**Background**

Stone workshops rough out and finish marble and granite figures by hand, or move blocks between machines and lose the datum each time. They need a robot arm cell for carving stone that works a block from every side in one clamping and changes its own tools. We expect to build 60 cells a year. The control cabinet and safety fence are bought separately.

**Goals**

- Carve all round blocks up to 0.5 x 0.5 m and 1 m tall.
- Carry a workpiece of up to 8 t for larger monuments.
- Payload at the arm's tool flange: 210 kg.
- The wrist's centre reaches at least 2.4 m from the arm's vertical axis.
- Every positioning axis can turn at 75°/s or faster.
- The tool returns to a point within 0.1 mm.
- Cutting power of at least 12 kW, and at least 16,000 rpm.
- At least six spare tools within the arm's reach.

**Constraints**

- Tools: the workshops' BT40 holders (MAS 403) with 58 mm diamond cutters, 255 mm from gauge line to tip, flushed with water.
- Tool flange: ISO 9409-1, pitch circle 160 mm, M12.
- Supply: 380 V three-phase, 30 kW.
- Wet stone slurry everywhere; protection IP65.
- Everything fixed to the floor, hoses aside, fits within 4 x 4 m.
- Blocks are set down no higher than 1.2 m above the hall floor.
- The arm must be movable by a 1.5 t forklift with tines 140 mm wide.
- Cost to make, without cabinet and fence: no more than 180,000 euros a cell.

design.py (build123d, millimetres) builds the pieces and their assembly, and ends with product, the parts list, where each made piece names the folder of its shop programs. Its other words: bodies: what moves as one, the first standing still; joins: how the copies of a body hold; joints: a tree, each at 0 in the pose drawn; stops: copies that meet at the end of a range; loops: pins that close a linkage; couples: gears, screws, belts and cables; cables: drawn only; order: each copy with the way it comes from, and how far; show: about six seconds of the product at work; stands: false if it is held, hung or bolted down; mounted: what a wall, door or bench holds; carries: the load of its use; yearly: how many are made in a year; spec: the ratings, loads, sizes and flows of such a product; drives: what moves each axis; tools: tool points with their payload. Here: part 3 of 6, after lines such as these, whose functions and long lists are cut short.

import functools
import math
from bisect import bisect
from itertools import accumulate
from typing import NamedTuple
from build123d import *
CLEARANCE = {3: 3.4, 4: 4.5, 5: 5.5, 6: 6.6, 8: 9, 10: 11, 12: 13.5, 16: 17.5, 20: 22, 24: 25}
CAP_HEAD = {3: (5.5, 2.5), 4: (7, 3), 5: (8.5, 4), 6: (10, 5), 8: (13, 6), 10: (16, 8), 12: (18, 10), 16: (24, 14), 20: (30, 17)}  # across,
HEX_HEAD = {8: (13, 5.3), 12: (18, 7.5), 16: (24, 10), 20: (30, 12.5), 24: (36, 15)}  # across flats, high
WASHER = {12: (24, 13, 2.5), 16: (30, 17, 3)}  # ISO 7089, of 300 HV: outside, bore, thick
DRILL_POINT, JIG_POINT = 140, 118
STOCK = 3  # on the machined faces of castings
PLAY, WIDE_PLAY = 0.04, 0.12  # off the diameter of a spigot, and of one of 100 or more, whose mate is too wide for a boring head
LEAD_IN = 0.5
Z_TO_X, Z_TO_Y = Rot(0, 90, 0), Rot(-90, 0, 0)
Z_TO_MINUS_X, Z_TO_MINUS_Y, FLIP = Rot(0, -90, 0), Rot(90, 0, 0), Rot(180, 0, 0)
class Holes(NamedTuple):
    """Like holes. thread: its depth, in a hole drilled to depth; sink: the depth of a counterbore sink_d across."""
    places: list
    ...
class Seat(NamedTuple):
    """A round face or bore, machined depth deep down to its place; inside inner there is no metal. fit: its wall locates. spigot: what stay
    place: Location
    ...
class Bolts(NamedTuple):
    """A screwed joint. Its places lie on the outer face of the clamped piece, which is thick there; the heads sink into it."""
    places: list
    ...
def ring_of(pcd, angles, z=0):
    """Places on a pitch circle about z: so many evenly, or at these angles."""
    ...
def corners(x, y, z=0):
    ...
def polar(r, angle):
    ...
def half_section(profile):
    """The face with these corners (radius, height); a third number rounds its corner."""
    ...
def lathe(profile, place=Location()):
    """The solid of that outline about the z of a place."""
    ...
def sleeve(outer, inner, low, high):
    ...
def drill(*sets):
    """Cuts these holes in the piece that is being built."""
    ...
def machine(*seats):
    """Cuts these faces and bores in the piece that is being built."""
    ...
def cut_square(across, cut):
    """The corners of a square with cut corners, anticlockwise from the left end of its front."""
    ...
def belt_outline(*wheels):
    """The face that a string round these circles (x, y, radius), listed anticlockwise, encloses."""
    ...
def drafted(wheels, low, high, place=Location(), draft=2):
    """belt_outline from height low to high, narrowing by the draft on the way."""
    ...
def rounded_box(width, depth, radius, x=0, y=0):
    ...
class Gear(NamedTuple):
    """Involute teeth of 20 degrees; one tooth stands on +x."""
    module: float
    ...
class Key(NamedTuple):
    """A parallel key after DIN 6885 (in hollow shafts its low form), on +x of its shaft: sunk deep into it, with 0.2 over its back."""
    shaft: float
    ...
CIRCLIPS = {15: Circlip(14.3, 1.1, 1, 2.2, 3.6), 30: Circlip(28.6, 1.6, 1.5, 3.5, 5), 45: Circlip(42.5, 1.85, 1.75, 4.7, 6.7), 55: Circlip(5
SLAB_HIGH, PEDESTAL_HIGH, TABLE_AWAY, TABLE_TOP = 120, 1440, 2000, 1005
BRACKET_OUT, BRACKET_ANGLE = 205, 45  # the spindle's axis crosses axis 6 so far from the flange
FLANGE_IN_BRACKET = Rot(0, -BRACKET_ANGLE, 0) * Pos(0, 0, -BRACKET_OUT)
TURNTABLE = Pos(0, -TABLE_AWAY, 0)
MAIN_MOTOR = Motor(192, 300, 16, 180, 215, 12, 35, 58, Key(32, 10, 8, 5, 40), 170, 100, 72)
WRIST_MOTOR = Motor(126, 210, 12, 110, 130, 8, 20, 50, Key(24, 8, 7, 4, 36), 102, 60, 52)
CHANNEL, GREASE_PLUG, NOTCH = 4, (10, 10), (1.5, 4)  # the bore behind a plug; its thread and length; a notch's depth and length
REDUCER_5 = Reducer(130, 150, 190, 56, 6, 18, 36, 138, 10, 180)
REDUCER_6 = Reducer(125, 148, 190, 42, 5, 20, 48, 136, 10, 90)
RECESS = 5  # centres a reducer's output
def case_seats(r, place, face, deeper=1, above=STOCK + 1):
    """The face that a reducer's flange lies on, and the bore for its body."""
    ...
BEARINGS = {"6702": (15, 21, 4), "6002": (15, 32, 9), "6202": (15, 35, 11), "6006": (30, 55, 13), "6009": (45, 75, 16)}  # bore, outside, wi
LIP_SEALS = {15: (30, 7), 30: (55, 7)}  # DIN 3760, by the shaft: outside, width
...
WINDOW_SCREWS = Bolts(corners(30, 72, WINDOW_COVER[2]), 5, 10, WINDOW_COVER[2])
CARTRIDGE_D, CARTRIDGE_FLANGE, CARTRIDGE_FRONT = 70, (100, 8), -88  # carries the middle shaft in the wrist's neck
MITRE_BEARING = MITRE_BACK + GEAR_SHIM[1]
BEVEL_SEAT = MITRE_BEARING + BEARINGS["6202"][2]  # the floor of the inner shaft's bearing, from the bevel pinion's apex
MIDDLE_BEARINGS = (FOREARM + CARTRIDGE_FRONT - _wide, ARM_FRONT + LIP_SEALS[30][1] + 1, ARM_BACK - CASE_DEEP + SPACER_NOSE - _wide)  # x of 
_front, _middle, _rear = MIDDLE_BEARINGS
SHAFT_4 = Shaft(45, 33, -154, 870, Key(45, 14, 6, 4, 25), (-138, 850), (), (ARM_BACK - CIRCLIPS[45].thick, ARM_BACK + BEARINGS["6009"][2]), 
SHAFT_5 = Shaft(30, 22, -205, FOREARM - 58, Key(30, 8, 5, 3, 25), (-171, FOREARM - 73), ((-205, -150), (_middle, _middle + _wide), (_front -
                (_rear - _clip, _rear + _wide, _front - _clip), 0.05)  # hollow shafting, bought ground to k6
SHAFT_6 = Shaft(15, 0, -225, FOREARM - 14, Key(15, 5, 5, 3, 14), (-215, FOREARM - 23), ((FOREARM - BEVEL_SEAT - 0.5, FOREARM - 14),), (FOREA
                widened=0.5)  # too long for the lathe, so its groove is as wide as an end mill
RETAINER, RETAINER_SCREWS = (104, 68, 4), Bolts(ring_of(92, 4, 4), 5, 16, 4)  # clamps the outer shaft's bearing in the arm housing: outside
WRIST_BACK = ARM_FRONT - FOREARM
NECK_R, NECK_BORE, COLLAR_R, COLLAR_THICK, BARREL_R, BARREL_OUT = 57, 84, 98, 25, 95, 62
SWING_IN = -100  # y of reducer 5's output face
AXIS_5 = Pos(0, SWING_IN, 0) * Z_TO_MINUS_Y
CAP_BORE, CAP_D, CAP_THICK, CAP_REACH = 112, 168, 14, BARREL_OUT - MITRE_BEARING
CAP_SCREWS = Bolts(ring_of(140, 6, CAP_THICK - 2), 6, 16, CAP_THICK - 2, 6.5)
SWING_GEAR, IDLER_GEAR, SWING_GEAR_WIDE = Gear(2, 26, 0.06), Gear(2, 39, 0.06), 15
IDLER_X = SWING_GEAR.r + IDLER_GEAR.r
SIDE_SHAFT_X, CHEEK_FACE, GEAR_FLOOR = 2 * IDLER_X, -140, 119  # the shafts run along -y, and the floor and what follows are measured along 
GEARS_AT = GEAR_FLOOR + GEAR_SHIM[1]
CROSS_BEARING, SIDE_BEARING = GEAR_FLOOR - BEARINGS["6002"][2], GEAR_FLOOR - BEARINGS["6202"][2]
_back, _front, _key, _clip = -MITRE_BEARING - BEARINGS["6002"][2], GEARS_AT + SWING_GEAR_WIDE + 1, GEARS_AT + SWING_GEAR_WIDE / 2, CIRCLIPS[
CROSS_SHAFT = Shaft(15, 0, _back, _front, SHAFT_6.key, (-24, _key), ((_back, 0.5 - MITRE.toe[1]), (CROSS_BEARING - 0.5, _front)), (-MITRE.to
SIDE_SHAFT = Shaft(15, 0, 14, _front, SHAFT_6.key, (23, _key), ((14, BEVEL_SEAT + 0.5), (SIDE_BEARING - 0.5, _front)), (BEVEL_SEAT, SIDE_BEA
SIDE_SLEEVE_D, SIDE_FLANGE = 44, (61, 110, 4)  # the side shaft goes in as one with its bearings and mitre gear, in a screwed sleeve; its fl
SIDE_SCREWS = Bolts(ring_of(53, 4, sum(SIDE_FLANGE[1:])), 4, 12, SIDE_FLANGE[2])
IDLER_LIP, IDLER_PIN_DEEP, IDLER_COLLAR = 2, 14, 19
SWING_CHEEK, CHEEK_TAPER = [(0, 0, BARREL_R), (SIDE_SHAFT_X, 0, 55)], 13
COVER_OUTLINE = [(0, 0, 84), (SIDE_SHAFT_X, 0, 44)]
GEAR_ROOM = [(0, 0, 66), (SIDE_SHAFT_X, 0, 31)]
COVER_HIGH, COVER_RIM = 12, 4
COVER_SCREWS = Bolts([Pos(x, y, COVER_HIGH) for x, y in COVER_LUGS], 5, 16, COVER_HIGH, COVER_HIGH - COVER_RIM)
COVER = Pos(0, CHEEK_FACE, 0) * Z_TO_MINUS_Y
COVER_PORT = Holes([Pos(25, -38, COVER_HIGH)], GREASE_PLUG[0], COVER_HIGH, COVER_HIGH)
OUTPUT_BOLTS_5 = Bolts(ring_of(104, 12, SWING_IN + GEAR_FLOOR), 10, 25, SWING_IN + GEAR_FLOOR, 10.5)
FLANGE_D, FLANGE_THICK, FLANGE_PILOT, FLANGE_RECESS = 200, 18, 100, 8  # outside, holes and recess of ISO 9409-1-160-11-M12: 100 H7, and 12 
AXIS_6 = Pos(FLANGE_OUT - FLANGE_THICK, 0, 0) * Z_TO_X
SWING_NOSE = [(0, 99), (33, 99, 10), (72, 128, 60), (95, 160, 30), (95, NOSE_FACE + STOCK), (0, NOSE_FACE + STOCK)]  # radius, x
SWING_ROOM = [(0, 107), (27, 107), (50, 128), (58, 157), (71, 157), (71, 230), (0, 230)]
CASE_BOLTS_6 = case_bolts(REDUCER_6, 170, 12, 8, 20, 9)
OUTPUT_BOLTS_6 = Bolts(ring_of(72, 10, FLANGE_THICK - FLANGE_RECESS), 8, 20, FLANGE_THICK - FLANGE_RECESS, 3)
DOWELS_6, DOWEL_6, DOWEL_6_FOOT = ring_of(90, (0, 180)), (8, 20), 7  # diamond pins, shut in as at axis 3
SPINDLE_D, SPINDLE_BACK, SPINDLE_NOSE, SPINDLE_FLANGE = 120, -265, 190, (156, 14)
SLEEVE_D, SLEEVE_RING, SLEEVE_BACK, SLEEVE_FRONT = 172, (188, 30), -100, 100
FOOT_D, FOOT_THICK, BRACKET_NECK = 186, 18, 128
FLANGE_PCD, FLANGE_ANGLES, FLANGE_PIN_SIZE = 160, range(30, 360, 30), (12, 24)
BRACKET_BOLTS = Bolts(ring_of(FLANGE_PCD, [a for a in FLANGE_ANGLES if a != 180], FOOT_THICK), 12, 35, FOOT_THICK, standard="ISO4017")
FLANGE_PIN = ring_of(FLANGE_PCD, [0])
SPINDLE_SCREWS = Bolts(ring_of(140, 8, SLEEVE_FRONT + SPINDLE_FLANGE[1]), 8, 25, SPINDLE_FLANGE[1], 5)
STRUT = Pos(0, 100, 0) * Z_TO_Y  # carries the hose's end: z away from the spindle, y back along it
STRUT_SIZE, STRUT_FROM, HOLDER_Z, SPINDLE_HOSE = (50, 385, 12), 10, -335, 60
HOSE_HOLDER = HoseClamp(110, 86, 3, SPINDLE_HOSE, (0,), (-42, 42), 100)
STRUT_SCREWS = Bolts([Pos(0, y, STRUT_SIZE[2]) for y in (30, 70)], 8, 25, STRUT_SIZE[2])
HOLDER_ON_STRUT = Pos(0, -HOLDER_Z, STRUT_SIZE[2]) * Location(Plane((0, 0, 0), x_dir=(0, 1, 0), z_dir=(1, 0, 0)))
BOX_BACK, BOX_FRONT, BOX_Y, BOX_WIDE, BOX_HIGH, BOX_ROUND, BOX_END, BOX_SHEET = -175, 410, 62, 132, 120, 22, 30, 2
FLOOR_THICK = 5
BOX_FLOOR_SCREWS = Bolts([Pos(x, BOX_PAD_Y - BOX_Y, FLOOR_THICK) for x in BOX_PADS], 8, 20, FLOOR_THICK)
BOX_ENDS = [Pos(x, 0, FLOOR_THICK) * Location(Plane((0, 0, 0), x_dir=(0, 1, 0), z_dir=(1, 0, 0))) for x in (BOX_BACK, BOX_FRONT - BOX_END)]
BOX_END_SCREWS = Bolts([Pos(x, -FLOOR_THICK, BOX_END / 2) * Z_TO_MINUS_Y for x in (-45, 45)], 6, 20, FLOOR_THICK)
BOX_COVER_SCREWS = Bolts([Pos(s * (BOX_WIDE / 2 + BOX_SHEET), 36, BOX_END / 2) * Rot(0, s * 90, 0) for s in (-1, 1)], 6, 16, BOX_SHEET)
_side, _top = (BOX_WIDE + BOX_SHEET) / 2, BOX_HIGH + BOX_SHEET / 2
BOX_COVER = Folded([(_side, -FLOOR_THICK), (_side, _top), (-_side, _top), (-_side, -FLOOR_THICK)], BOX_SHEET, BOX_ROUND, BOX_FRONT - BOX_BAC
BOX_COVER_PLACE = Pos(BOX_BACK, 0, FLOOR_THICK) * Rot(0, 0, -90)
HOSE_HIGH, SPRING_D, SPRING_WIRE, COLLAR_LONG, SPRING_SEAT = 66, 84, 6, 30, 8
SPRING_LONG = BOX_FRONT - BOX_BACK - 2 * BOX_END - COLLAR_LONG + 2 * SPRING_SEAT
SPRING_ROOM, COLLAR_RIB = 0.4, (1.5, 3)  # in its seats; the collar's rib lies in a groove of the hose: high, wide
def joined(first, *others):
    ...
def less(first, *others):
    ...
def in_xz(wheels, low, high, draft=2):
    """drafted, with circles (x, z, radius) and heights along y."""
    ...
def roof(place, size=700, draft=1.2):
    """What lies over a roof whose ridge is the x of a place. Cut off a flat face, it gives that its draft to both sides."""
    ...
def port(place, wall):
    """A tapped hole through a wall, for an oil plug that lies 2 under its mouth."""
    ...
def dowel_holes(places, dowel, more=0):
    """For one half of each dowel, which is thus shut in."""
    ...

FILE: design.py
@functools.cache
def swing_skin():
    cheek = less(in_xz(SWING_CHEEK, SWING_IN + RECESS, CHEEK_FACE - STOCK, CHEEK_TAPER), roof(Pos(0, SWING_IN + RECESS - 0.5, 0) * Z_TO_Y))
    bridge = in_xz([(119, 0, 20), (122, -30, 20), (149, -15, 26), (149, 15, 26), (122, 30, 20)], SWING_IN - 6, -10, 4)
    return joined(cheek, bridge, lathe(SWING_NOSE, Z_TO_X))


@functools.cache
def swing_room():
    return lathe(SWING_ROOM, Z_TO_X)


SIDE_SHAFT_AT, IDLER_AT = [Pos(x, 0, 0) * Z_TO_MINUS_Y for x in (SIDE_SHAFT_X, IDLER_X)]
SWING_SEATS = [Seat(AXIS_5 * FLIP, REDUCER_5.output, RECESS, 0, True), *case_seats(REDUCER_6, AXIS_6, 2 * BARREL_R + 10, above=16), Seat(COVER * Pos(40, 0, 0), 300, STOCK + 1),
               Seat(Z_TO_MINUS_Y * Pos(0, 0, CROSS_BEARING), bearing_seat("6002"), 12, 0, True), Seat(Z_TO_MINUS_Y * Pos(0, 0, -SWING_IN - 1), 26, 14),
               Seat(SIDE_SHAFT_AT * Pos(0, 0, 26), SIDE_SLEEVE_D, GEAR_FLOOR - 26, 0, True), Seat(IDLER_AT * Pos(0, 0, GEAR_FLOOR - IDLER_PIN_DEEP), SHAFT_6.d, IDLER_PIN_DEEP, 0, True),
               Seat(SIDE_SHAFT_AT * Pos(0, 0, SIDE_FLANGE[1]), SIDE_FLANGE[0] + 0.5, GEAR_FLOOR - SIDE_FLANGE[1], SIDE_SLEEVE_D)]
SWING_OIL = Pos(140, 0, 81) * Rot(0, -36, 0)
SWING_HOLES = [port(SWING_OIL, 38), OUTPUT_BOLTS_5.moved(AXIS_5).clear(), CASE_BOLTS_6.moved(AXIS_6).tapped(), COVER_SCREWS.moved(COVER).tapped(), SIDE_SCREWS.moved(SIDE_SHAFT_AT).tapped()]


def make_swing_housing():
    with BuildPart() as swing:
        add(swing_skin())
        add(swing_room(), mode=Mode.SUBTRACT)
        machine(*SWING_SEATS)
        add(in_xz(GEAR_ROOM, -GEAR_FLOOR, CHEEK_FACE - 1, 0), mode=Mode.SUBTRACT)
        drill(*SWING_HOLES)
    return swing.part


def gear_cover_skin():
    return joined(drafted(COVER_OUTLINE, -STOCK, COVER_RIM), drafted([(x, y, r - 1) for x, y, r in COVER_OUTLINE], COVER_RIM, COVER_HIGH, draft=72))


COVER_SEATS = [Seat(Pos(45, 0, 0) * FLIP, 280, STOCK + 1)]


def make_gear_cover():
    with BuildPart() as cover:
        add(gear_cover_skin())
        machine(*COVER_SEATS)
        drill(COVER_SCREWS.clear(), COVER_PORT)
    return cover.part


@functools.cache
def bracket_skin():
    r, (ring, wide), front = SLEEVE_D / 2, SLEEVE_RING, SLEEVE_FRONT + STOCK
    tube = [(0, SLEEVE_BACK - 12), (r, SLEEVE_BACK + 2, 6), (r, front - wide - 3, 3), (ring / 2, front - wide, 3), (ring / 2, front, 5), (0, front)]
    neck = [(0, -4 - STOCK), (FOOT_D / 2, -4 - STOCK), (FOOT_D / 2, FOOT_THICK + 2), (BRACKET_NECK / 2, FOOT_THICK + 7, 3), (BRACKET_NECK / 2 + 6, BRACKET_OUT), (0, BRACKET_OUT)]
    return joined(lathe(tube), lathe(neck, FLANGE_IN_BRACKET), drafted(rounded_box(46, 80, 10, 0, 50), -24, 0, STRUT))


@functools.cache
def bracket_room():
    r = SPINDLE_D / 2
    bore = [(0, SPINDLE_BACK - 30), (r + 2, SPINDLE_BACK - 30), (r + 2, SLEEVE_FRONT - 70), (r - STOCK, SLEEVE_FRONT - 60), (r - STOCK, SLEEVE_FRONT + 60), (0, SLEEVE_FRONT + 60)]
    return joined(lathe(bore), lathe(sleeve(BRACKET_NECK - 40, 0, -60, BRACKET_OUT - 10), FLANGE_IN_BRACKET))


BRACKET_SEATS = [Seat(FLANGE_IN_BRACKET * Pos(0, 0, FOOT_THICK), FOOT_D + 4, 12, spigot=BRACKET_NECK + 7), Seat(Pos(0, 0, SLEEVE_FRONT), SLEEVE_RING[0] + 10, STOCK + 1, SPINDLE_D - 12), Seat(Pos(0, 0, SLEEVE_FRONT - 70), SPINDLE_D, 70, SPINDLE_D - 9, True),
                 Seat(FLANGE_IN_BRACKET * FLIP * Pos(0, 0, 4), FOOT_D + 10, STOCK + 1, BRACKET_NECK - 50), Seat(FLANGE_IN_BRACKET * FLIP, FOOT_D + 10, 4, spigot=FLANGE_PILOT - WIDE_PLAY)]
BRACKET_HOLES = [STRUT_SCREWS.moved(STRUT).tapped(), SPINDLE_SCREWS.tapped(), Holes([FLANGE_IN_BRACKET * p * Pos(0, 0, -FOOT_THICK) * FLIP for p in BRACKET_BOLTS.places], CLEARANCE[12], FOOT_THICK),
                 dowel_holes([FLANGE_IN_BRACKET * p * FLIP for p in FLANGE_PIN], FLANGE_PIN_SIZE, 1)]


def make_spindle_bracket():
    with BuildPart() as bracket:
        add(bracket_skin())
        add(bracket_room(), mode=Mode.SUBTRACT)
        machine(*BRACKET_SEATS)
        drill(*BRACKET_HOLES)
    return bracket.part


# ======================================================================================================================
# Plates and bent sheet
# ======================================================================================================================
def plate(outline, thick, *holes):
    """A flat piece on z = 0: its cut outline, then its drilled holes."""
    with BuildPart() as piece:
        extrude(outline, thick, dir=(0, 0, 1))
        drill(*holes)
    return piece.part


def bent(sheet, *holes):
    with BuildPart() as piece:
        extrude(sheet.section(), sheet.width, dir=(0, 1, 0))
        drill(*holes)
    return piece.part


def cut_out(outline, *openings):
    """A face less round openings (x, y, diameter)."""
    return Face(outline.outer_wire(), [Wire.make_circle(d / 2, Plane((x, y, 0))) for x, y, d in openings])


def framed(face, *windows):
    """A face less other faces that lie inside it."""
    return Face(face.outer_wire(), [*face.inner_wires(), *[w.outer_wire() for w in windows]])


def flat(points):
    return Face(Wire.make_polygon([(x, y, 0) for x, y in points]))


def disc(d):
    return Face(Wire.make_circle(d / 2))


def openings(holes):
    return [(p.position.X, p.position.Y, holes.d) for p in holes.places]


def pedestal_foot_outline():
    return cut_out(belt_outline(*rounded_box(PEDESTAL_FOOT, PEDESTAL_FOOT, FOOT_CORNER)), (0, 0, PEDESTAL_MANHOLE))


def make_pedestal_foot():
    return plate(pedestal_foot_outline(), PLATE, PEDESTAL_ANCHORS.clear())


def make_pedestal_shell():
    return bent(PEDESTAL_SHELL)


def pedestal_top_outline():
    return flat(cut_square(PEDESTAL_WIDE + 2 * PEDESTAL_LIP, PEDESTAL_CUT + 8))


ON_PEDESTAL = Pos(0, 0, PEDESTAL_TOP)
PEDESTAL_TOP_HOLES = [BASE_BOLTS.moved(ON_PEDESTAL).tapped(PEDESTAL_TOP), Holes([ON_PEDESTAL * p for p in BASE_PINS], BASE_PIN[0], BASE_PIN_FOOT + 1, blind=True, reamed=True)._replace(point=JIG_POINT)]


def make_pedestal_top():
    return plate(pedestal_top_outline(), PEDESTAL_TOP, *PEDESTAL_TOP_HOLES)


def pedestal_rib_outline():
    reach, depth, _ = PEDESTAL_RIB
    return flat([(0, -depth), (40, -depth), (reach, -40), (reach, 0), (20, 0), (0, -20)])


def make_pedestal_rib():
    return plate(pedestal_rib_outline(), PEDESTAL_RIB[2])


def housing_foot_outline():
    return belt_outline(*rounded_box(HOUSING_FOOT, HOUSING_FOOT, 20))


def make_housing_foot():
    return plate(housing_foot_outline(), PLATE, HOUSING_ANCHORS.clear(), HOUSING_JACKS)


_threads = DOOR_SCREWS.moved(DOOR_IN_SHELL).tapped(HOUSING_WALL)
HOUSING_SHELL_HOLES = [_threads._replace(places=_threads.places[:len(DOOR_SIDES)])]
DOOR_BAR_HOLES = _threads._replace(places=[Pos(x, 0, HOUSING_WALL) for x, _ in DOOR_ENDS[:2]])


def make_housing_shell():
    return bent(HOUSING_SHELL, *HOUSING_SHELL_HOLES)


def door_bar_outline():
    return flat([(p.position.X, p.position.Y) for p in corners(HOUSING_DOOR / 2, DOOR_BAR / 2)])


def make_door_bar():
    return plate(door_bar_outline(), HOUSING_WALL, DOOR_BAR_HOLES)


def door_outline(less, corner, wide):
    return belt_outline(*rounded_box(wide, HOUSING_SHELL.width - 2 * less, corner, 0, HOUSING_SHELL.width / 2))


def service_cover_outline():
    return cut_out(door_outline(DOOR_GAP, 10, DOOR_WIDE), (*DOOR_SOCKET, DOOR_SOCKET_D + SOCKET_ROOM), *openings(DOOR_SCREWS.clear()))


def make_service_cover():
    return plate(service_cover_outline(), DOOR_THICK)


def door_gasket_outline():
    return framed(cut_out(door_outline(DOOR_GAP, 10, DOOR_WIDE), *openings(DOOR_SCREWS.clear())), door_outline(DOOR_BAR, 3, HOUSING_DOOR))


def make_door_gasket():
    return plate(door_gasket_outline(), GASKET_THICK)


UNDER_DECK = Pos(0, 0, DECK_THICK)
DECK_SEATS = [Seat(UNDER_DECK, RING_OUTSIDE + WIDE_PLAY, DECK_RECESS, fit=True, spigot=RING_RACE - 10), Seat(UNDER_DECK * TABLE_DRIVE * Pos(0, 0, -0.5), GEARBOX_PILOT, DECK_THICK + DECK_RECESS + 1, 0, True)]
DECK_HOLES = [RING_BOLTS.moved(UNDER_DECK).tapped(DECK_THICK), GEARBOX_BOLTS.moved(UNDER_DECK * TABLE_DRIVE).clear(), SKIRT_SCREWS.moved(UNDER_DECK).tapped(),
              Holes([UNDER_DECK * TOOTH_NOZZLE], GREASE_PLUG[0], DECK_THICK + DECK_RECESS, DECK_THICK + DECK_RECESS)]


def make_deck():
    with BuildPart() as deck:
        extrude(disc(DECK_D), DECK_THICK + DECK_RECESS)
        machine(*DECK_SEATS)
        drill(*DECK_HOLES)
    return deck.part


SKIRT_HOLES = [SKIRT_SCREWS.clear(), Holes([p * Pos(0, 0, (SKIRT_BORE - RING_OUTSIDE) / 2 + SKIRT_THICK) for p in (*RING_NIPPLES, RING_GAUGE)], STEM_D + 2, SKIRT_THICK)]
SKIRT_GAP = 0.15  # degrees, at its seam


def make_skirt():
    with BuildPart() as skirt:
        section = half_section(sleeve(SKIRT_BORE + 2 * SKIRT_THICK, SKIRT_BORE, SKIRT_LOW, SKIRT_LOW + SKIRT_HIGH))
        revolve(section.moved(Rot(0, 0, SKIRT_SEAM + SKIRT_GAP / 2)), Axis.Z, 360 - SKIRT_GAP)
        drill(*SKIRT_HOLES)
    return skirt.part


TABLE_SEAT = Seat(Pos(0, 0, -TABLE_THICK) * FLIP, RING_RACE, TABLE_RECESS, fit=True, spigot=2 * (RING_GEAR.r - 2 * RING_GEAR.module))


def make_table_plate():
    throat, foot, high, depth = T_SLOT
    with BuildPart() as table:
        extrude(disc(TABLE_D), TABLE_THICK + TABLE_RECESS, dir=(0, 0, -1))
        machine(TABLE_SEAT)
        for side in (Plane.XZ, Plane.YZ):
            with BuildSketch(side):
                with Locations([(x, -depth) for x in T_SLOTS]):
                    Rectangle(foot, high, align=(Align.CENTER, Align.MIN))
                    Rectangle(throat, depth + 1, align=(Align.CENTER, Align.MIN))
            extrude(amount=TABLE_D, both=True, mode=Mode.SUBTRACT)
        drill(TABLE_BOLTS.clear())
    return table.part


CLAMP_HOLES = [CLAMP_BOLT.clear(), CLAMP_SCREW.tapped(CLAMP_THICK)._replace(places=[p * Pos(0, 0, -CLAMP_SCREW.thick) for p in CLAMP_SCREW.places])]


def make_clamp_angle():
    return bent(CLAMP, *CLAMP_HOLES)


def clamp_gusset_outline():
    t, toe = CLAMP_THICK, CLAMP.r + 3
    return flat([(t + toe, t), (CLAMP_FOOT - 8, t), (CLAMP_FOOT - 8, t + 8), (t + 8, CLAMP_HIGH - 8), (t, CLAMP_HIGH - 8), (t, t + toe)])


def make_clamp_gusset():
    return plate(clamp_gusset_outline(), GUSSET_THICK)


def rack_end_outline():
    w, n = RACK_WIDE / 2, RACK_NECK / 2
    half = [(w - RACK_LEG, RACK_ARCH), (w - RACK_LEG, RACK_LOW), (w, RACK_LOW), (w, RACK_EAVE), (n, RACK_RIDGE), (n, RACK_HIGH)]
    return flat(half + [(-x, z) for x, z in half[::-1]])


def make_rack_end():
    return plate(rack_end_outline(), RACK_SHEET)


def make_rack_side():
    return bent(RACK_SIDE)


def rack_top_outline():
    return belt_outline(*rounded_box(RACK_TOP, RACK_LONG + 2 * RACK_OVER, 8, 0, RACK_LONG / 2))


ON_RACK_TOP = Pos(0, 0, RACK_TOP_THICK)

RACK_TOP_HOLES = [RACK_LID_SCREWS.moved(ON_RACK_TOP).tapped(RACK_TOP_THICK), *[FORK_SCREWS.moved(ON_RACK_TOP * p).tapped(RACK_TOP_THICK) for p in FORKS]]


def make_rack_top():
    return plate(rack_top_outline(), RACK_TOP_THICK, *RACK_TOP_HOLES)


def rack_lid_outline():
    return cut_out(belt_outline(*rounded_box(RACK_LID[0], RACK_LONG, 5, 0, RACK_LONG / 2)), *openings(RACK_LID_SCREWS.clear()))


def make_rack_lid():
    return plate(rack_lid_outline(), RACK_LID[1])


def rack_foot_outline():
    return belt_outline(*rounded_box(*RACK_FOOT[:2], 10))


def make_rack_foot():
    return plate(rack_foot_outline(), RACK_FOOT[2], RACK_FOOT_HOLE, RACK_ANCHOR)


def rack_pad_outline():
    return cut_out(belt_outline(*rounded_box(*RACK_PAD[:2], 10, RACK_ANCHOR.places[0].position.X)), *openings(RACK_ANCHOR))


def make_rack_pad():
    return plate(rack_pad_outline(), RACK_PAD[2])


def tool_fork_outline():
    """Its two fingers reach past the holder's middle and spring over it."""
    w, m, r = FORK_WIDE / 2, FORK_MOUTH / 2, FORK_JAW / 2
    outer, inner = w - FORK_FINGER, w - FORK_FINGER - FORK_SLOT
    half, tip = FORK_TONGUE[0] / 2, FORK_TONGUE[1]
    lip, horn, heel = -math.sqrt(r * r - m * m), math.sqrt(r * r - inner * inner), math.sqrt(r * r - half * half)
    edges = [Edge.make_line((FORK_BACK, -w), (FORK_BACK, w)), Edge.make_line((tip, half), (tip, -half))]
    for s in (1, -1):
        line = lambda *points: Wire.make_polygon([(x, s * y) for x, y in points], close=False).edges()
        arc = lambda *points: Edge.make_three_point_arc(*[(x, s * y) for x, y in points])
        edges += [*line((FORK_BACK, w), (20, w), (-FORK_FRONT, w - 3), (-FORK_FRONT, m + 3), (lip, m)), arc((lip, m), polar(r, 100), (0, r)), *line((0, r), (8, outer), (FORK_ROOT, outer)),
                  arc((FORK_ROOT, outer), (FORK_ROOT + FORK_SLOT / 2, inner + FORK_SLOT / 2), (FORK_ROOT, inner)), *line((FORK_ROOT, inner), (horn, inner)),
                  arc((horn, inner), polar(r, 45), (heel, half)), *line((heel, half), (tip, half))]
    return Face(Wire(edges))


FORK_HOLES = FORK_SCREWS.moved(Pos(0, 0, -FORK_PLATE[2]))._replace(thick=FORK_THICK).clear()


def fork_relief_outline():
    """Room for the holder's flange, over and under the rib."""
    return belt_outline((0, 0, FORK_RELIEF / 2), (-FORK_FRONT - 2, 0, FORK_RELIEF / 2))


def make_tool_fork():
    with BuildPart() as fork:
        extrude(tool_fork_outline(), FORK_THICK, dir=(0, 0, 1))
        for z in (0, (FORK_THICK + FORK_RIB) / 2):
            extrude(fork_relief_outline().moved(Pos(0, 0, z)), (FORK_THICK - FORK_RIB) / 2, dir=(0, 0, 1), mode=Mode.SUBTRACT)
        drill(FORK_HOLES)
    return fork.part


def fork_plate_outline():
    return cut_out(belt_outline(*rounded_box(*FORK_PLATE[:2], 5, FORK_PLATE_AT)), *openings(FORK_HOLES))


def make_fork_plate():
    return plate(fork_plate_outline(), FORK_PLATE[2])


STANDOFF_HOLES = Holes([PANEL.inverse() * BOARD * p * Pos(0, 0, -BOARD_SIZE[2] - STANDOFF - PANEL_SIZE[2]) * FLIP for p in BOARD_SCREWS.places], CLEARANCE[3], PANEL_SIZE[2])
STANDOFF_SCREWS = Bolts(STANDOFF_HOLES.places, 3, 10, PANEL_SIZE[2])
EARTH_SCREW = Bolts([Pos(*EARTH_STUD, PANEL_SIZE[2] + EARTH_WASHER[2])], 8, 16, PANEL_SIZE[2] + EARTH_WASHER[2], standard="ISO4017")


MOTOR_SOCKET_THREADS = MOTOR_SOCKET_SCREWS.tapped(PANEL_SIZE[2])


def connector_plate_outline():
    holes = cut_out(belt_outline(*rounded_box(*PANEL_SIZE[:2], 10)), *[(x, y, d + SOCKET_ROOM) for x, y, d in SOCKETS.values()], *openings(PANEL_SCREWS.clear()), *openings(EARTH_SCREW.clear()))
    return framed(holes, belt_outline(*rounded_box(*MOTOR_SOCKET_CUT, 3, MOTOR_SOCKET.position.X, MOTOR_SOCKET.position.Y)))


def make_connector_plate():
    return plate(connector_plate_outline(), PANEL_SIZE[2], STANDOFF_HOLES, MOTOR_SOCKET_THREADS)


def panel_gasket_outline():
    return framed(cut_out(belt_outline(*rounded_box(*PANEL_SIZE[:2], 10)), *openings(PANEL_SCREWS.clear())), belt_outline(*rounded_box(*NOSE_WINDOW[:2], 14)))


def make_panel_gasket():
    return plate(panel_gasket_outline(), GASKET_THICK)


def harness_grommet_outline():
    """It shuts the pipe's top and holds each cable to the column."""
    return cut_out(disc(PIPE_SEAL[0] + 2 * GRIP), *[(*polar(r, angle), d - GRIP) for r, angle, d in HARNESS.values()])


def make_harness_grommet():
    return plate(harness_grommet_outline(), GROMMET_THICK)


def grommet_plate_outline():
    outer, inner, _, start, sweep = GROMMET_PLATE
    arcs = [[polar(d / 2, start + sweep * k / 2) for k in range(3)] for d in (outer, inner)]
    edges = [*[Edge.make_three_point_arc(*arc) for arc in arcs], *[Edge.make_line(arcs[0][k], arcs[1][k]) for k in (0, 2)]]
    return cut_out(Face(Wire(edges)), *openings(GROMMET_SCREWS.clear()))


def make_grommet_plate():
    return plate(grommet_plate_outline(), GROMMET_PLATE[2])


def dog_cover_outline():
    slot = belt_outline(*rounded_box(DOG_HORN[0] + 2 * DOG_TRAVEL + 4, DOG_HORN[1] + 2, 3))
    return framed(belt_outline(*rounded_box(*DOG_COVER[:2], 10)), slot)


def make_dog_cover():
    return plate(dog_cover_outline(), DOG_COVER[2], DOG_SCREWS.clear())


def make_resolver_board():
    return plate(flat([(p.position.X, p.position.Y) for p in corners(BOARD_SIZE[0] / 2, BOARD_SIZE[1] / 2)]), BOARD_SIZE[2], Holes(BOARD_SCREWS.places, 3.2, BOARD_SIZE[2]))


POCKET_HOLES = Holes([turn * Pos(POCKET[0] / 2, 0, -POCKET_BACK) * Z_TO_X * p for turn in (Location(), Rot(0, 0, 180)) for p in corners(*POCKET_BOLTING)], POCKET_ACCESS, POCKET[2])


def make_fork_pocket():
    wide, high, wall, long = POCKET
    with BuildPart() as pocket:
        with BuildSketch():
            RectangleRounded(wide, high, 2 * wall)
            RectangleRounded(wide - 2 * wall, high - 2 * wall, wall, mode=Mode.SUBTRACT)
        extrude(amount=long / 2, both=True)
        drill(POCKET_HOLES)
    return pocket.part


def make_pocket_arm():
    return bent(POCKET_ARM, POCKET_SCREWS.clear())


def pocket_web_outline():
    (_, low), near, far, top = POCKET_ARM.line[0], BASE_PAD + POCKET_ARM.t, POCKET_AT[0] - POCKET[0] / 2, POCKET_AT[1] + POCKET[1] / 2 - 2 * POCKET[2]
    return flat([(near, low), (far, low), (far, top), (near, top)])


def make_pocket_web():
    return plate(pocket_web_outline(), POCKET_WEB)


def motor_plate_outline():
    near, far = [p.position for p in (WRIST_MOTOR.bolts().places[0], PLATE_SCREWS.places[0])]
    side, top, slot = (WRIST_MOTOR.square / 2 - 12, near.Y, 12), (far.X + BELT_TAKE_UP, far.Y, 13), CLEARANCE[PLATE_SCREWS.size] / 2
    rim = belt_outline(*[(i * x, j * y, r) for i, j in ((1, 1), (-1, 1), (-1, -1), (1, -1)) for x, y, r in (side, top)[::i * j]])
    slots = [belt_outline((BELT_TAKE_UP, 0, slot), (-BELT_TAKE_UP, 0, slot)).moved(Pos(p.position)) for p in PLATE_SCREWS.places]
    return framed(cut_out(rim, (0, 0, WRIST_MOTOR.pilot + 0.2)), *slots)


MOTOR_PLATE_HOLES = WRIST_MOTOR.bolts().tapped(MOTOR_PLATE)


def make_motor_plate():
    return plate(motor_plate_outline(), MOTOR_PLATE, MOTOR_PLATE_HOLES)


def window_cover_outline():
    return cut_out(belt_outline(*rounded_box(*WINDOW_COVER[:2], 7)), *openings(WINDOW_SCREWS.clear()))


def make_window_cover():
    return plate(window_cover_outline(), WINDOW_COVER[2])


def bearing_retainer_outline():
    return cut_out(disc(RETAINER[0]), (0, 0, RETAINER[1]), *openings(RETAINER_SCREWS.clear()))


def make_bearing_retainer():
    return plate(bearing_retainer_outline(), RETAINER[2])


def hose_strut_outline():
    wide, long, _ = STRUT_SIZE
    return cut_out(belt_outline(*rounded_box(wide, long, 10, 0, STRUT_FROM + long / 2)), *openings(STRUT_SCREWS.clear()))


STRUT_HOLES = HOSE_HOLDER.screws().moved(HOLDER_ON_STRUT).tapped(STRUT_SIZE[2])


def make_hose_strut():
    return plate(hose_strut_outline(), STRUT_SIZE[2], STRUT_HOLES)


def box_floor_outline():
    ends = [BOX_END_SCREWS.moved(p).clear() for p in BOX_ENDS]
    outline = flat([(BOX_BACK, -BOX_WIDE / 2), (BOX_FRONT, -BOX_WIDE / 2), (BOX_FRONT, BOX_WIDE / 2), (BOX_BACK, BOX_WIDE / 2)])
    return cut_out(outline, *[o for h in (BOX_FLOOR_SCREWS.clear(), *ends) for o in openings(h)])


def make_box_floor():
    return plate(box_floor_outline(), FLOOR_THICK)


BOX_COVER_HOLES = [BOX_COVER_SCREWS.moved(BOX_COVER_PLACE.inverse() * p).clear() for p in BOX_ENDS]


def make_box_cover():
    return bent(BOX_COVER, *BOX_COVER_HOLES)


# ======================================================================================================================
# Milled from the block
# ======================================================================================================================
def dog_outlines():
    """Of its foot and of its horn."""
    return belt_outline(*rounded_box(*DOG_FOOT[:2], 11)), belt_outline(*rounded_box(*DOG_HORN[:2], 3))


def make_stop_dog():
    foot, horn = dog_outlines()
    with BuildPart() as dog:
        extrude(foot, DOG_FOOT[2] - DOG_PLAY / 2, dir=(0, 0, 1))
        extrude(horn, DOG_HORN[2], dir=(0, 0, 1))
    return dog.part


def box_end_outline():
    w, r = BOX_WIDE / 2, BOX_ROUND
    return belt_outline((w - r, BOX_HIGH - r, r), (r - w, BOX_HIGH - r, r), (1 - w, 1, 1), (w - 1, 1, 1))


BOX_END_SEATS = [Seat(Pos(0, HOSE_HIGH, -1), SPINDLE_HOSE + 4, BOX_END + 2), Seat(Pos(0, HOSE_HIGH, SPRING_SEAT) * FLIP, SPRING_D + SPRING_ROOM, SPRING_SEAT, SPINDLE_HOSE)]
BOX_END_HOLES = [BOX_END_SCREWS.tapped(), BOX_COVER_SCREWS.tapped()]


def make_box_end():
    with BuildPart() as end:
        extrude(box_end_outline(), BOX_END, dir=(0, 0, 1))
        machine(*BOX_END_SEATS)
        drill(*BOX_END_HOLES)
    return end.part


def clamp_half_outline(c):
    split = c.high / 2
    with BuildSketch(mode=Mode.PRIVATE) as half:
        RectangleRounded(c.wide, c.high, c.corner, align=(Align.CENTER, Align.MIN))
        with Locations((0, split)):
            Rectangle(c.wide, split, align=(Align.CENTER, Align.MIN), mode=Mode.SUBTRACT)
        with Locations([(x, split) for x in c.hoses_at]):
            Circle(c.bores()[0].d / 2, mode=Mode.SUBTRACT)
    return half.face()


def clamp_plate_outline(c):
    return cut_out(belt_outline(*rounded_box(c.wide - 2 * c.corner, c.thick, 4)), *[(x, 0, c.holes().d) for x in c.screws_at])


def make_hose_clamp():
    return plate(clamp_half_outline(HOSE_CLAMP), HOSE_CLAMP.thick, HOSE_CLAMP.holes())


def make_hose_clamp_plate():
    return plate(clamp_plate_outline(HOSE_CLAMP), HOSE_CLAMP.plate)


def make_hose_holder():
    return plate(clamp_half_outline(HOSE_HOLDER), HOSE_HOLDER.thick, HOSE_HOLDER.holes())


def make_hose_holder_plate():
    return plate(clamp_plate_outline(HOSE_HOLDER), HOSE_HOLDER.plate)


# ======================================================================================================================
# Turned pieces, shafts and gears, along z
# ======================================================================================================================
def turned(profile, *holes):
    with BuildPart() as piece:
        revolve(half_section(profile), Axis.Z)
        drill(*holes)
    return piece.part


def chamfered(outer, inner, low, high, c=LEAD_IN):
    a, b = inner / 2, outer / 2
    bore = [(a + c, high), (a, high - c), (a, low + c), (a + c, low)] if inner else [(0, high), (0, low)]
    return [(b - c, low), (b, low + c), (b, high - c), (b - c, high), *bore]


def make_shaft(shaft):
    with BuildPart() as piece:
        revolve(half_section(shaft.profile()), Axis.Z)
        add([shaft.key.solid(z) for z in shaft.keys], mode=Mode.SUBTRACT)
    return piece.part


def make_outer_shaft():
    return make_shaft(SHAFT_4)


def make_middle_shaft():
    return make_shaft(SHAFT_5)


def make_inner_shaft():
    return make_shaft(SHAFT_6)


def make_cross_shaft():
    return make_shaft(CROSS_SHAFT)


def make_side_shaft():
    return make_shaft(SIDE_SHAFT)


KEYWAY_CORNER = 0.5  # against cracks in the quench


class Pinion(NamedTuple):
    """A spur gear, shrunk on over its key if it has one. lip: stands into the low end of its bore, and is as long as it is high."""
    gear: Gear
    wide: float
    bore: float
    key: Key = None
    holes: tuple = ()
    lip: float = 0

    @property
    def roof(self):
        """The keyway's round corners lie over the key's back."""
        return self.key.floor + self.key.height + KEYWAY_CORNER

    def blank(self):
        r, bore, c = self.gear.r + self.gear.module, self.bore / 2, LEAD_IN
        low = [(bore, self.lip), (bore - self.lip, self.lip), (bore - self.lip, c), (bore - self.lip + c, 0)] if self.lip else [(bore, c), (bore + c, 0)]
        return [(r, 0), (r, self.wide), (bore + c, self.wide), (bore, self.wide - c), *low]


_tops = [Pos(0, 0, TABLE_PINION_WIDE) * p for p in SPRING_PINS]
_pin_holes = (Holes(_tops, SPRING_PIN_ROOM, TABLE_PINION_WIDE - SPRING_PIN_ROOT - 2, blind=True, point=JIG_POINT), Holes(_tops, SPRING_PIN[0], TABLE_PINION_WIDE, reamed=True))
_tip_holes = (Holes([p * Pos(0, SPRING_PIN_BENT + 0.1, SCISSOR_WIDE) for p in SPRING_PINS], SPRING_PIN[0] + 0.2, SCISSOR_WIDE),)
AXIS_1_PINION = Pinion(PINION_1, PINION_1_WIDE, shrunk_bore(MAIN_MOTOR.key), MAIN_MOTOR.key)
TURNTABLE_PINION = Pinion(TABLE_PINION, TABLE_PINION_WIDE, shrunk_bore(GEARBOX_KEY), GEARBOX_KEY, _pin_holes)
SCISSOR_GEAR = Pinion(TABLE_PINION, SCISSOR_WIDE, GEARBOX_KEY.shaft + 2 * SLIDING, holes=_tip_holes)
SWING_PINION = Pinion(SWING_GEAR, SWING_GEAR_WIDE, shrunk_bore(SHAFT_6.key), SHAFT_6.key)
IDLER = Pinion(IDLER_GEAR, SWING_GEAR_WIDE, bearing_seat("6202"), lip=IDLER_LIP)


def make_pinion(pinion):
    with BuildPart() as piece:
        extrude(pinion.gear.outline(), pinion.wide, dir=(0, 0, 1))
        revolve(half_section([(0, 0), (0, pinion.wide), *pinion.blank()[2:]]), Axis.Z, mode=Mode.SUBTRACT, clean=False)
        if pinion.key:
            extrude(belt_outline(*rounded_box(pinion.roof, pinion.key.width, KEYWAY_CORNER, pinion.roof / 2)), pinion.wide, dir=(0, 0, 1), mode=Mode.SUBTRACT)
        for holes in pinion.holes:
            drill(holes)
    return piece.part


def make_axis_1_pinion():
    return make_pinion(AXIS_1_PINION)


def make_table_pinion():
    return make_pinion(TURNTABLE_PINION)


def make_scissor_gear():
    return make_pinion(SCISSOR_GEAR)


def make_swing_gear():
    return make_pinion(SWING_PINION)


def make_idler_gear():
    return make_pinion(IDLER)


_pilot, _nose = (WRIST_MOTOR.pilot - WIDE_PLAY) / 2, SPACER_NOSE  # z = 0 lies on the belt case
_seat, _deep = (BEARINGS["6006"][1] + SLIDING) / 2, BEARINGS["6006"][2] + 1  # the bearing has room to slide as the arm warms
MOTOR_SPACER = [(76, -SPACER_LONG), (76, 0), (_pilot, 0), (_pilot, _nose - 1), (_pilot - 1, _nose), (_seat + LEAD_IN, _nose), (_seat, _nose - LEAD_IN), (_seat, _nose - _deep),
                (24, _nose - _deep), (24, RECESS - SPACER_LONG), (WRIST_MOTOR.pilot / 2, RECESS - SPACER_LONG), (WRIST_MOTOR.pilot / 2, -SPACER_LONG)]
SPACER_HOLES = [Holes([p * FLIP for p in ring_of(WRIST_MOTOR.pcd, 4, -SPACER_LONG)], CLEARANCE[WRIST_MOTOR.screw], SPACER_LONG)]


def make_motor_spacer():
    return turned(MOTOR_SPACER, *SPACER_HOLES)


_r, _front = (CARTRIDGE_D - PLAY) / 2, CARTRIDGE_FRONT - WRIST_BACK
_seat, _deep = bearing_seat("6006") / 2, BEARINGS["6006"][2]
_rear = MIDDLE_BEARINGS[1] - ARM_FRONT + _deep
CARTRIDGE = [(CARTRIDGE_FLANGE[0] / 2, 0), (CARTRIDGE_FLANGE[0] / 2, CARTRIDGE_FLANGE[1]), (_r, CARTRIDGE_FLANGE[1]), (_r, 50), (_r - 2, 54), (_r - 2, _front - 1), (_r - 3, _front),
             (_seat + LEAD_IN, _front), (_seat, _front - LEAD_IN), (_seat, _front - _deep), (25, _front - _deep), (25, _rear), (_seat, _rear), (_seat, LEAD_IN), (_seat + LEAD_IN, 0)]


def make_bearing_cartridge():
    return turned(CARTRIDGE)


_r, _seat, _deep = (CAP_BORE - WIDE_PLAY) / 2, bearing_seat("6002") / 2, BEARINGS["6002"][2]
WRIST_CAP = [(0, CAP_THICK), (CAP_D / 2 - 34, CAP_THICK), (CAP_D / 2 - 4, CAP_THICK - 5), (CAP_D / 2, CAP_THICK - 9), (CAP_D / 2, 0), (_r, 0), (_r, -7), (_r - 1, -8), (24, -8), (24, -CAP_REACH),
             (_seat + LEAD_IN, -CAP_REACH), (_seat, LEAD_IN - CAP_REACH), (_seat, _deep - CAP_REACH), (13, _deep - CAP_REACH), (13, _deep + 3 - CAP_REACH), (0, _deep + 3 - CAP_REACH)]


def make_wrist_cap():
    return turned(WRIST_CAP, CAP_SCREWS.clear())


FLANGE_LIP = 3
TOOL_FLANGE = [(FLANGE_D / 2, -FLANGE_THICK - FLANGE_LIP), (FLANGE_D / 2, -1), (FLANGE_D / 2 - 1, 0), (FLANGE_PILOT / 2 + LEAD_IN, 0), (FLANGE_PILOT / 2, -LEAD_IN), (FLANGE_PILOT / 2, -FLANGE_RECESS),
               (0, -FLANGE_RECESS), (0, -FLANGE_THICK), (REDUCER_6.output / 2, -FLANGE_THICK), (REDUCER_6.output / 2, -FLANGE_THICK - FLANGE_LIP)]
FLANGE_HOLES = [OUTPUT_BOLTS_6.moved(Pos(0, 0, -FLANGE_THICK)).clear(), Holes(ring_of(FLANGE_PCD, FLANGE_ANGLES), BRACKET_BOLTS.size, FLANGE_THICK + FLANGE_LIP, FLANGE_THICK + FLANGE_LIP),
                dowel_holes(FLANGE_PIN, FLANGE_PIN_SIZE, 2), Holes([Pos(0, 0, -FLANGE_THICK) * p * FLIP for p in DOWELS_6], DOWEL_6[0], DOWEL_6_FOOT, blind=True, reamed=True)]


def make_tool_flange():
    return turned(TOOL_FLANGE, *FLANGE_HOLES)


_r, _seat, (_across, _at, _thick) = (SIDE_SLEEVE_D - PLAY) / 2, bearing_seat("6202") / 2, SIDE_FLANGE
SIDE_SLEEVE = [(_r - 1, MITRE_BEARING), (_r, MITRE_BEARING + 1), (_r, _at), (_across / 2, _at), (_across / 2, _at + _thick), (_r, _at + _thick), (_r, GEAR_FLOOR), (_seat + LEAD_IN, GEAR_FLOOR),
               (_seat, GEAR_FLOOR - LEAD_IN), (_seat, SIDE_BEARING), (15, SIDE_BEARING), (15, BEVEL_SEAT), (_seat, BEVEL_SEAT), (_seat, MITRE_BEARING + LEAD_IN), (_seat + LEAD_IN, MITRE_BEARING)]
IDLER_BEARING = GEARS_AT + IDLER_LIP
IDLER_CLIP = IDLER_BEARING + BEARINGS["6202"][2]
_foot, _r, _low, _top = (SHAFT_6.d + TIGHT) / 2, (SHAFT_6.d + BEARING_FIT) / 2, GEAR_FLOOR - IDLER_PIN_DEEP + 1, SIDE_SHAFT.front
IDLER_PIN_SEATS = [(2 * _foot, _low, GEAR_FLOOR), (2 * _r, IDLER_BEARING, _top)]
IDLER_PIN = [(0, _low), (_foot - LEAD_IN, _low), (_foot, _low + LEAD_IN), (_foot, GEAR_FLOOR), (IDLER_COLLAR / 2, GEAR_FLOOR), (IDLER_COLLAR / 2, IDLER_BEARING), (_r, IDLER_BEARING),
             (_r, _top - LEAD_IN), (_r - LEAD_IN, _top), (0, _top)]
_r, _long, _head = (BALANCER_PIN - PLAY) / 2, FORK_IN - PIN_FACE, PIN_HEAD[0] / 2
PIN = [(0, -_long), (_r - 1, -_long), (_r, 1 - _long), (_r, 0), (_head, 0), (_head, PIN_HEAD[1] - 1), (_head - 1, PIN_HEAD[1]), (0, PIN_HEAD[1])]
PIN_HOLE = Holes([Pos(0, _r, PIN_FACE - PIN_LOCK) * Z_TO_Y], DOG_POINT[0] + 0.2, DOG_POINT[1] - 0.5, blind=True, point=JIG_POINT)
STOP_PIN = chamfered(STOP_PIN_D + TIGHT, 0, -STOP_PIN_DEEP, BUFFER_LONG, 1)
_r, _spigot, _bore = SPRING_D / 2, (SPRING_D - SPRING_ROOM) / 2 - SPRING_WIRE, (SPINDLE_HOSE + 1) / 2
_rib, _at = SPINDLE_HOSE / 2 - COLLAR_RIB[0], COLLAR_LONG / 2
HOSE_COLLAR = [(_r - 1, 0), (_r, 1), (_r, COLLAR_LONG), (_spigot, COLLAR_LONG), (_spigot, COLLAR_LONG + 11), (_spigot - 1, COLLAR_LONG + 12), (_bore, COLLAR_LONG + 12),
               (_bore, _at + COLLAR_RIB[1]), (_rib, _at + COLLAR_RIB[1]), (_rib, _at), (_bore, _at - COLLAR_RIB[1]), (_bore, LEAD_IN), (_bore + LEAD_IN, 0)]


def make_side_sleeve():
    return turned(SIDE_SLEEVE, SIDE_SCREWS.clear())


def groove(d, z):
    """The room for a circlip that lies from z up."""
    return lathe(sleeve(d + 1, CIRCLIPS[d].groove, *CIRCLIPS[d].span(z)))


def make_idler_pin():
    with BuildPart() as pin:
        revolve(half_section(IDLER_PIN), Axis.Z)
        add(groove(SHAFT_6.d, IDLER_CLIP), mode=Mode.SUBTRACT)
    return pin.part


def make_balancer_pin():
    return turned(PIN, PIN_HOLE)


def make_stop_pin():
    return turned(STOP_PIN)


def make_hose_collar():
    return turned(HOSE_COLLAR)


def make_hose_spring():
    return turned(sleeve(SPRING_D, SPRING_D - 2 * SPRING_WIRE, 0, SPRING_LONG))


# ======================================================================================================================
# Bought parts, drawn to their catalogue sizes
# ======================================================================================================================
def hexagon(across, low, high):
    return Solid.extrude(flat([polar(across / math.sqrt(3), 60 * k) for k in range(6)]).moved(Pos(0, 0, low)), (0, 0, high - low))


def make_screw(bolts):
    d, long = bolts.size, bolts.length
    with BuildPart() as screw:
        shank = [(0, -long), (d / 2 - 0.5, -long), (d / 2, 0.5 - long), (d / 2, 0)]
        if bolts.standard == "ISO4017":
            revolve(half_section([*shank, (0, 0)]), Axis.Z)
            add(hexagon(HEX_HEAD[d][0], 0, HEX_HEAD[d][1]))
        else:
            head, key = CAP_HEAD[d]
            revolve(half_section([*shank, (head / 2, 0), (head / 2, 0.9 * d), (head / 2 - 0.1 * d, d), (0, d)]), Axis.Z)
            add(hexagon(key, 0.45 * d, d), mode=Mode.SUBTRACT)
    return screw.part


def make_set_screw(d, long, dog=None):
    tip = [(dog[0] / 2, -long), (dog[0] / 2, dog[1] - long), (d / 2, dog[1] + 1.5 - long)] if dog else [(d / 2 - 0.6, -long), (d / 2, 0.6 - long)]
    with BuildPart() as screw:
        revolve(half_section([(0, -long), *tip, (d / 2, 0), (0, 0)]), Axis.Z)
        add(hexagon(d / 2, -0.39 * d, 0), mode=Mode.SUBTRACT)
    return screw.part


def make_washer(size):
    outside, bore, thick = WASHER[size]
    return turned(sleeve(outside, bore, 0, thick))


def make_circlip(d):
    c = CIRCLIPS[d]
    r = c.groove / 2
    with BuildPart() as ring:
        with BuildSketch():
            with Locations((-c.back / 4, 0)):
                Circle(r + 0.75 * c.back)
            with Locations([(r + c.lug / 2, side * 0.7 * c.lug) for side in (1, -1)]):
                Circle(0.6 * c.lug)
                Circle(0.2 * c.lug, mode=Mode.SUBTRACT)
            Circle(r, mode=Mode.SUBTRACT)
            Rectangle(d, 0.4 * c.lug, align=(Align.MIN, Align.CENTER), mode=Mode.SUBTRACT)
        extrude(amount=c.thick)
    return ring.part


def make_lip_seal(d):
    outside, wide = LIP_SEALS[d]
    return turned([(outside / 2, 0), (outside / 2, wide), (outside / 2 - 1.5, wide), (outside / 2 - 1.5, 1.5), (d / 2 + 2, 1.5), (d / 2 + 2, wide - 1), (d / 2 - 0.15, wide - 2), (d / 2 + 1, 0)])


def make_base_seal():
    with BuildPart() as seal:
        Torus(sum(BASE_SEAL) / 2, BASE_SEAL[1] / 2)
    return seal.part


def make_locating_pin(d, long, foot=0, diamond=False):
    """Its foot is ground to m6, its head to g6 with a taper; each takes half of long, unless foot is given. diamond: the head is relieved toward +x and -x."""
    foot, land, edge, taper = foot or long / 2, d / 4, d / 20, 0.3 * d
    low, high = (d + BEARING_FIT) / 2, (d - SLIDING) / 2
    with BuildPart() as pin:
        revolve(half_section([(0, -foot), (low - edge, -foot), (low, edge - foot), (low, 0), (high, 0), (high, long / 2 - taper), (high - taper / 4, long / 2), (0, long / 2)]), Axis.Z)
        for side in (1, -1) if diamond else ():
            extrude(flat([(side * x, y) for x, y in ((0.4 * d, 0), (land / 2, d / 2), (d, d / 2), (d, -d / 2), (land / 2, -d / 2))]), long / 2, dir=(0, 0, 1), mode=Mode.SUBTRACT)
    return pin.part


def make_spring_pin():
    """A straight pin, drawn as it sits: bent toward +y."""
    (d, long), free = SPRING_PIN, TABLE_PINION_WIDE - SPRING_PIN_ROOT
    radius = free ** 2 / 2 / SPRING_PIN_BENT
    with BuildPart() as pin:
        extrude(disc(d + BEARING_FIT), SPRING_PIN_ROOT, dir=(0, 0, 1))
        revolve(disc(d + BEARING_FIT).moved(Pos(0, 0, SPRING_PIN_ROOT)), Axis((0, radius, SPRING_PIN_ROOT), (-1, 0, 0)), math.degrees((long - SPRING_PIN_ROOT) / radius))
    return pin.part

def make_port_fitting(stem=0, reach=0, nozzle=False):
    """A grease nipple or, if a pin stands out reach, a gauge cartridge; its head stands on a stem. nozzle: the pin is a tube that opens toward +x."""
    size, long = GREASE_PLUG
    r = 3 if nozzle else CHANNEL / 2 - 0.5
    tip = [(0, -reach), (r / 2, -reach), (r, r / 2 - reach), (r, -long)] if reach else [(0, -long)]
    head = [(4, stem + 1), (4, stem + 12), (0, stem + 12)] if reach and not nozzle else [(2.4, stem + 1), (2.4, stem + 8), (3.25, stem + 9.5), (2.2, stem + 12), (0, stem + 12)]
    with BuildPart() as fitting:
        revolve(half_section([*tip, (size / 2, -long), (size / 2, 0), (STEM_D / 2, 0), (STEM_D / 2, stem + 1), *head]), Axis.Z)
        add(hexagon(13, stem, stem + 5))
        if nozzle or not reach:
            drill(Holes([Pos(0, 0, stem + 12)], 2, stem + 12 + (reach - 4 if nozzle else long), blind=nozzle))
        if nozzle:
            drill(Holes([Pos(r, 0, 6 - reach) * Z_TO_X], 1.5, r - 1))
    return fitting.part


def make_floor_anchor():
    """From the floor up"""
    return turned(chamfered(12, 0, 0, RACK_ANCHOR_HIGH))


def make_nut(d, across, high):
    with BuildPart() as nut:
        add(hexagon(across, 0, high))
        drill(Holes([Pos(0, 0, high)], d, high))
    return nut.part


def make_key(key):
    with BuildPart() as piece:
        add(key._replace(sunk=key.shaft / 2).solid())
    return piece.part


def make_dowel(d, long):
    """Ground to m6."""
    return turned(chamfered(d + BEARING_FIT, 0, -long / 2, long / 2, 1))


def make_bearing_ring(name, outer):
    """All are sealed on both sides; the seals are drawn with the outer ring, and the balls as a ridge on its inside"""
    bore, outside, wide = BEARINGS[name]
    under = BEARING_FIT if bore == SHAFT_4.d else 0  # on the hollow shafting, the bore lies at its lower limit
    r, crown, rim, sunk = bore / 2 + 0.16 * (outside - bore) + 0.03 * outer, -0.07 * (outside - bore), outside / 2 - 0.12 * (outside - bore), 0.3
    race = [(r, 0.25 * wide), (r + crown, 0.25 * wide), (r + crown, 0.75 * wide), (r, 0.75 * wide)]
    if outer:
        return turned([(rim, 0), (rim, sunk), (r, sunk), *race, (r, wide - sunk), (rim, wide - sunk), (rim, wide), (outside / 2, wide), (outside / 2, 0)])
    return turned([(r, 0), *race, (r, wide), ((bore - under) / 2, wide), ((bore - under) / 2, 0)])


SLAB_SOCKETS = [PEDESTAL_ANCHORS.moved(Pos(0, 0, SLAB_HIGH)).tapped(), HOUSING_ANCHORS.moved(TURNTABLE * Pos(0, 0, SLAB_HIGH)).tapped()]


def make_slab():
    with BuildPart() as slab:
        with BuildSketch():
            with Locations((0, (SLAB_FRONT + SLAB_BACK) / 2)):
                Rectangle(SLAB_WIDE, SLAB_BACK - SLAB_FRONT)
        extrude(amount=SLAB_HIGH)
        chamfer(slab.edges().group_by(Axis.Z)[-1], SLAB_SLOPE)
        drill(*SLAB_SOCKETS)
    return slab.part


def make_block():
    with BuildPart() as block:
        Box(*BLOCK, align=(Align.CENTER, Align.CENTER, Align.MIN))
    return block.part
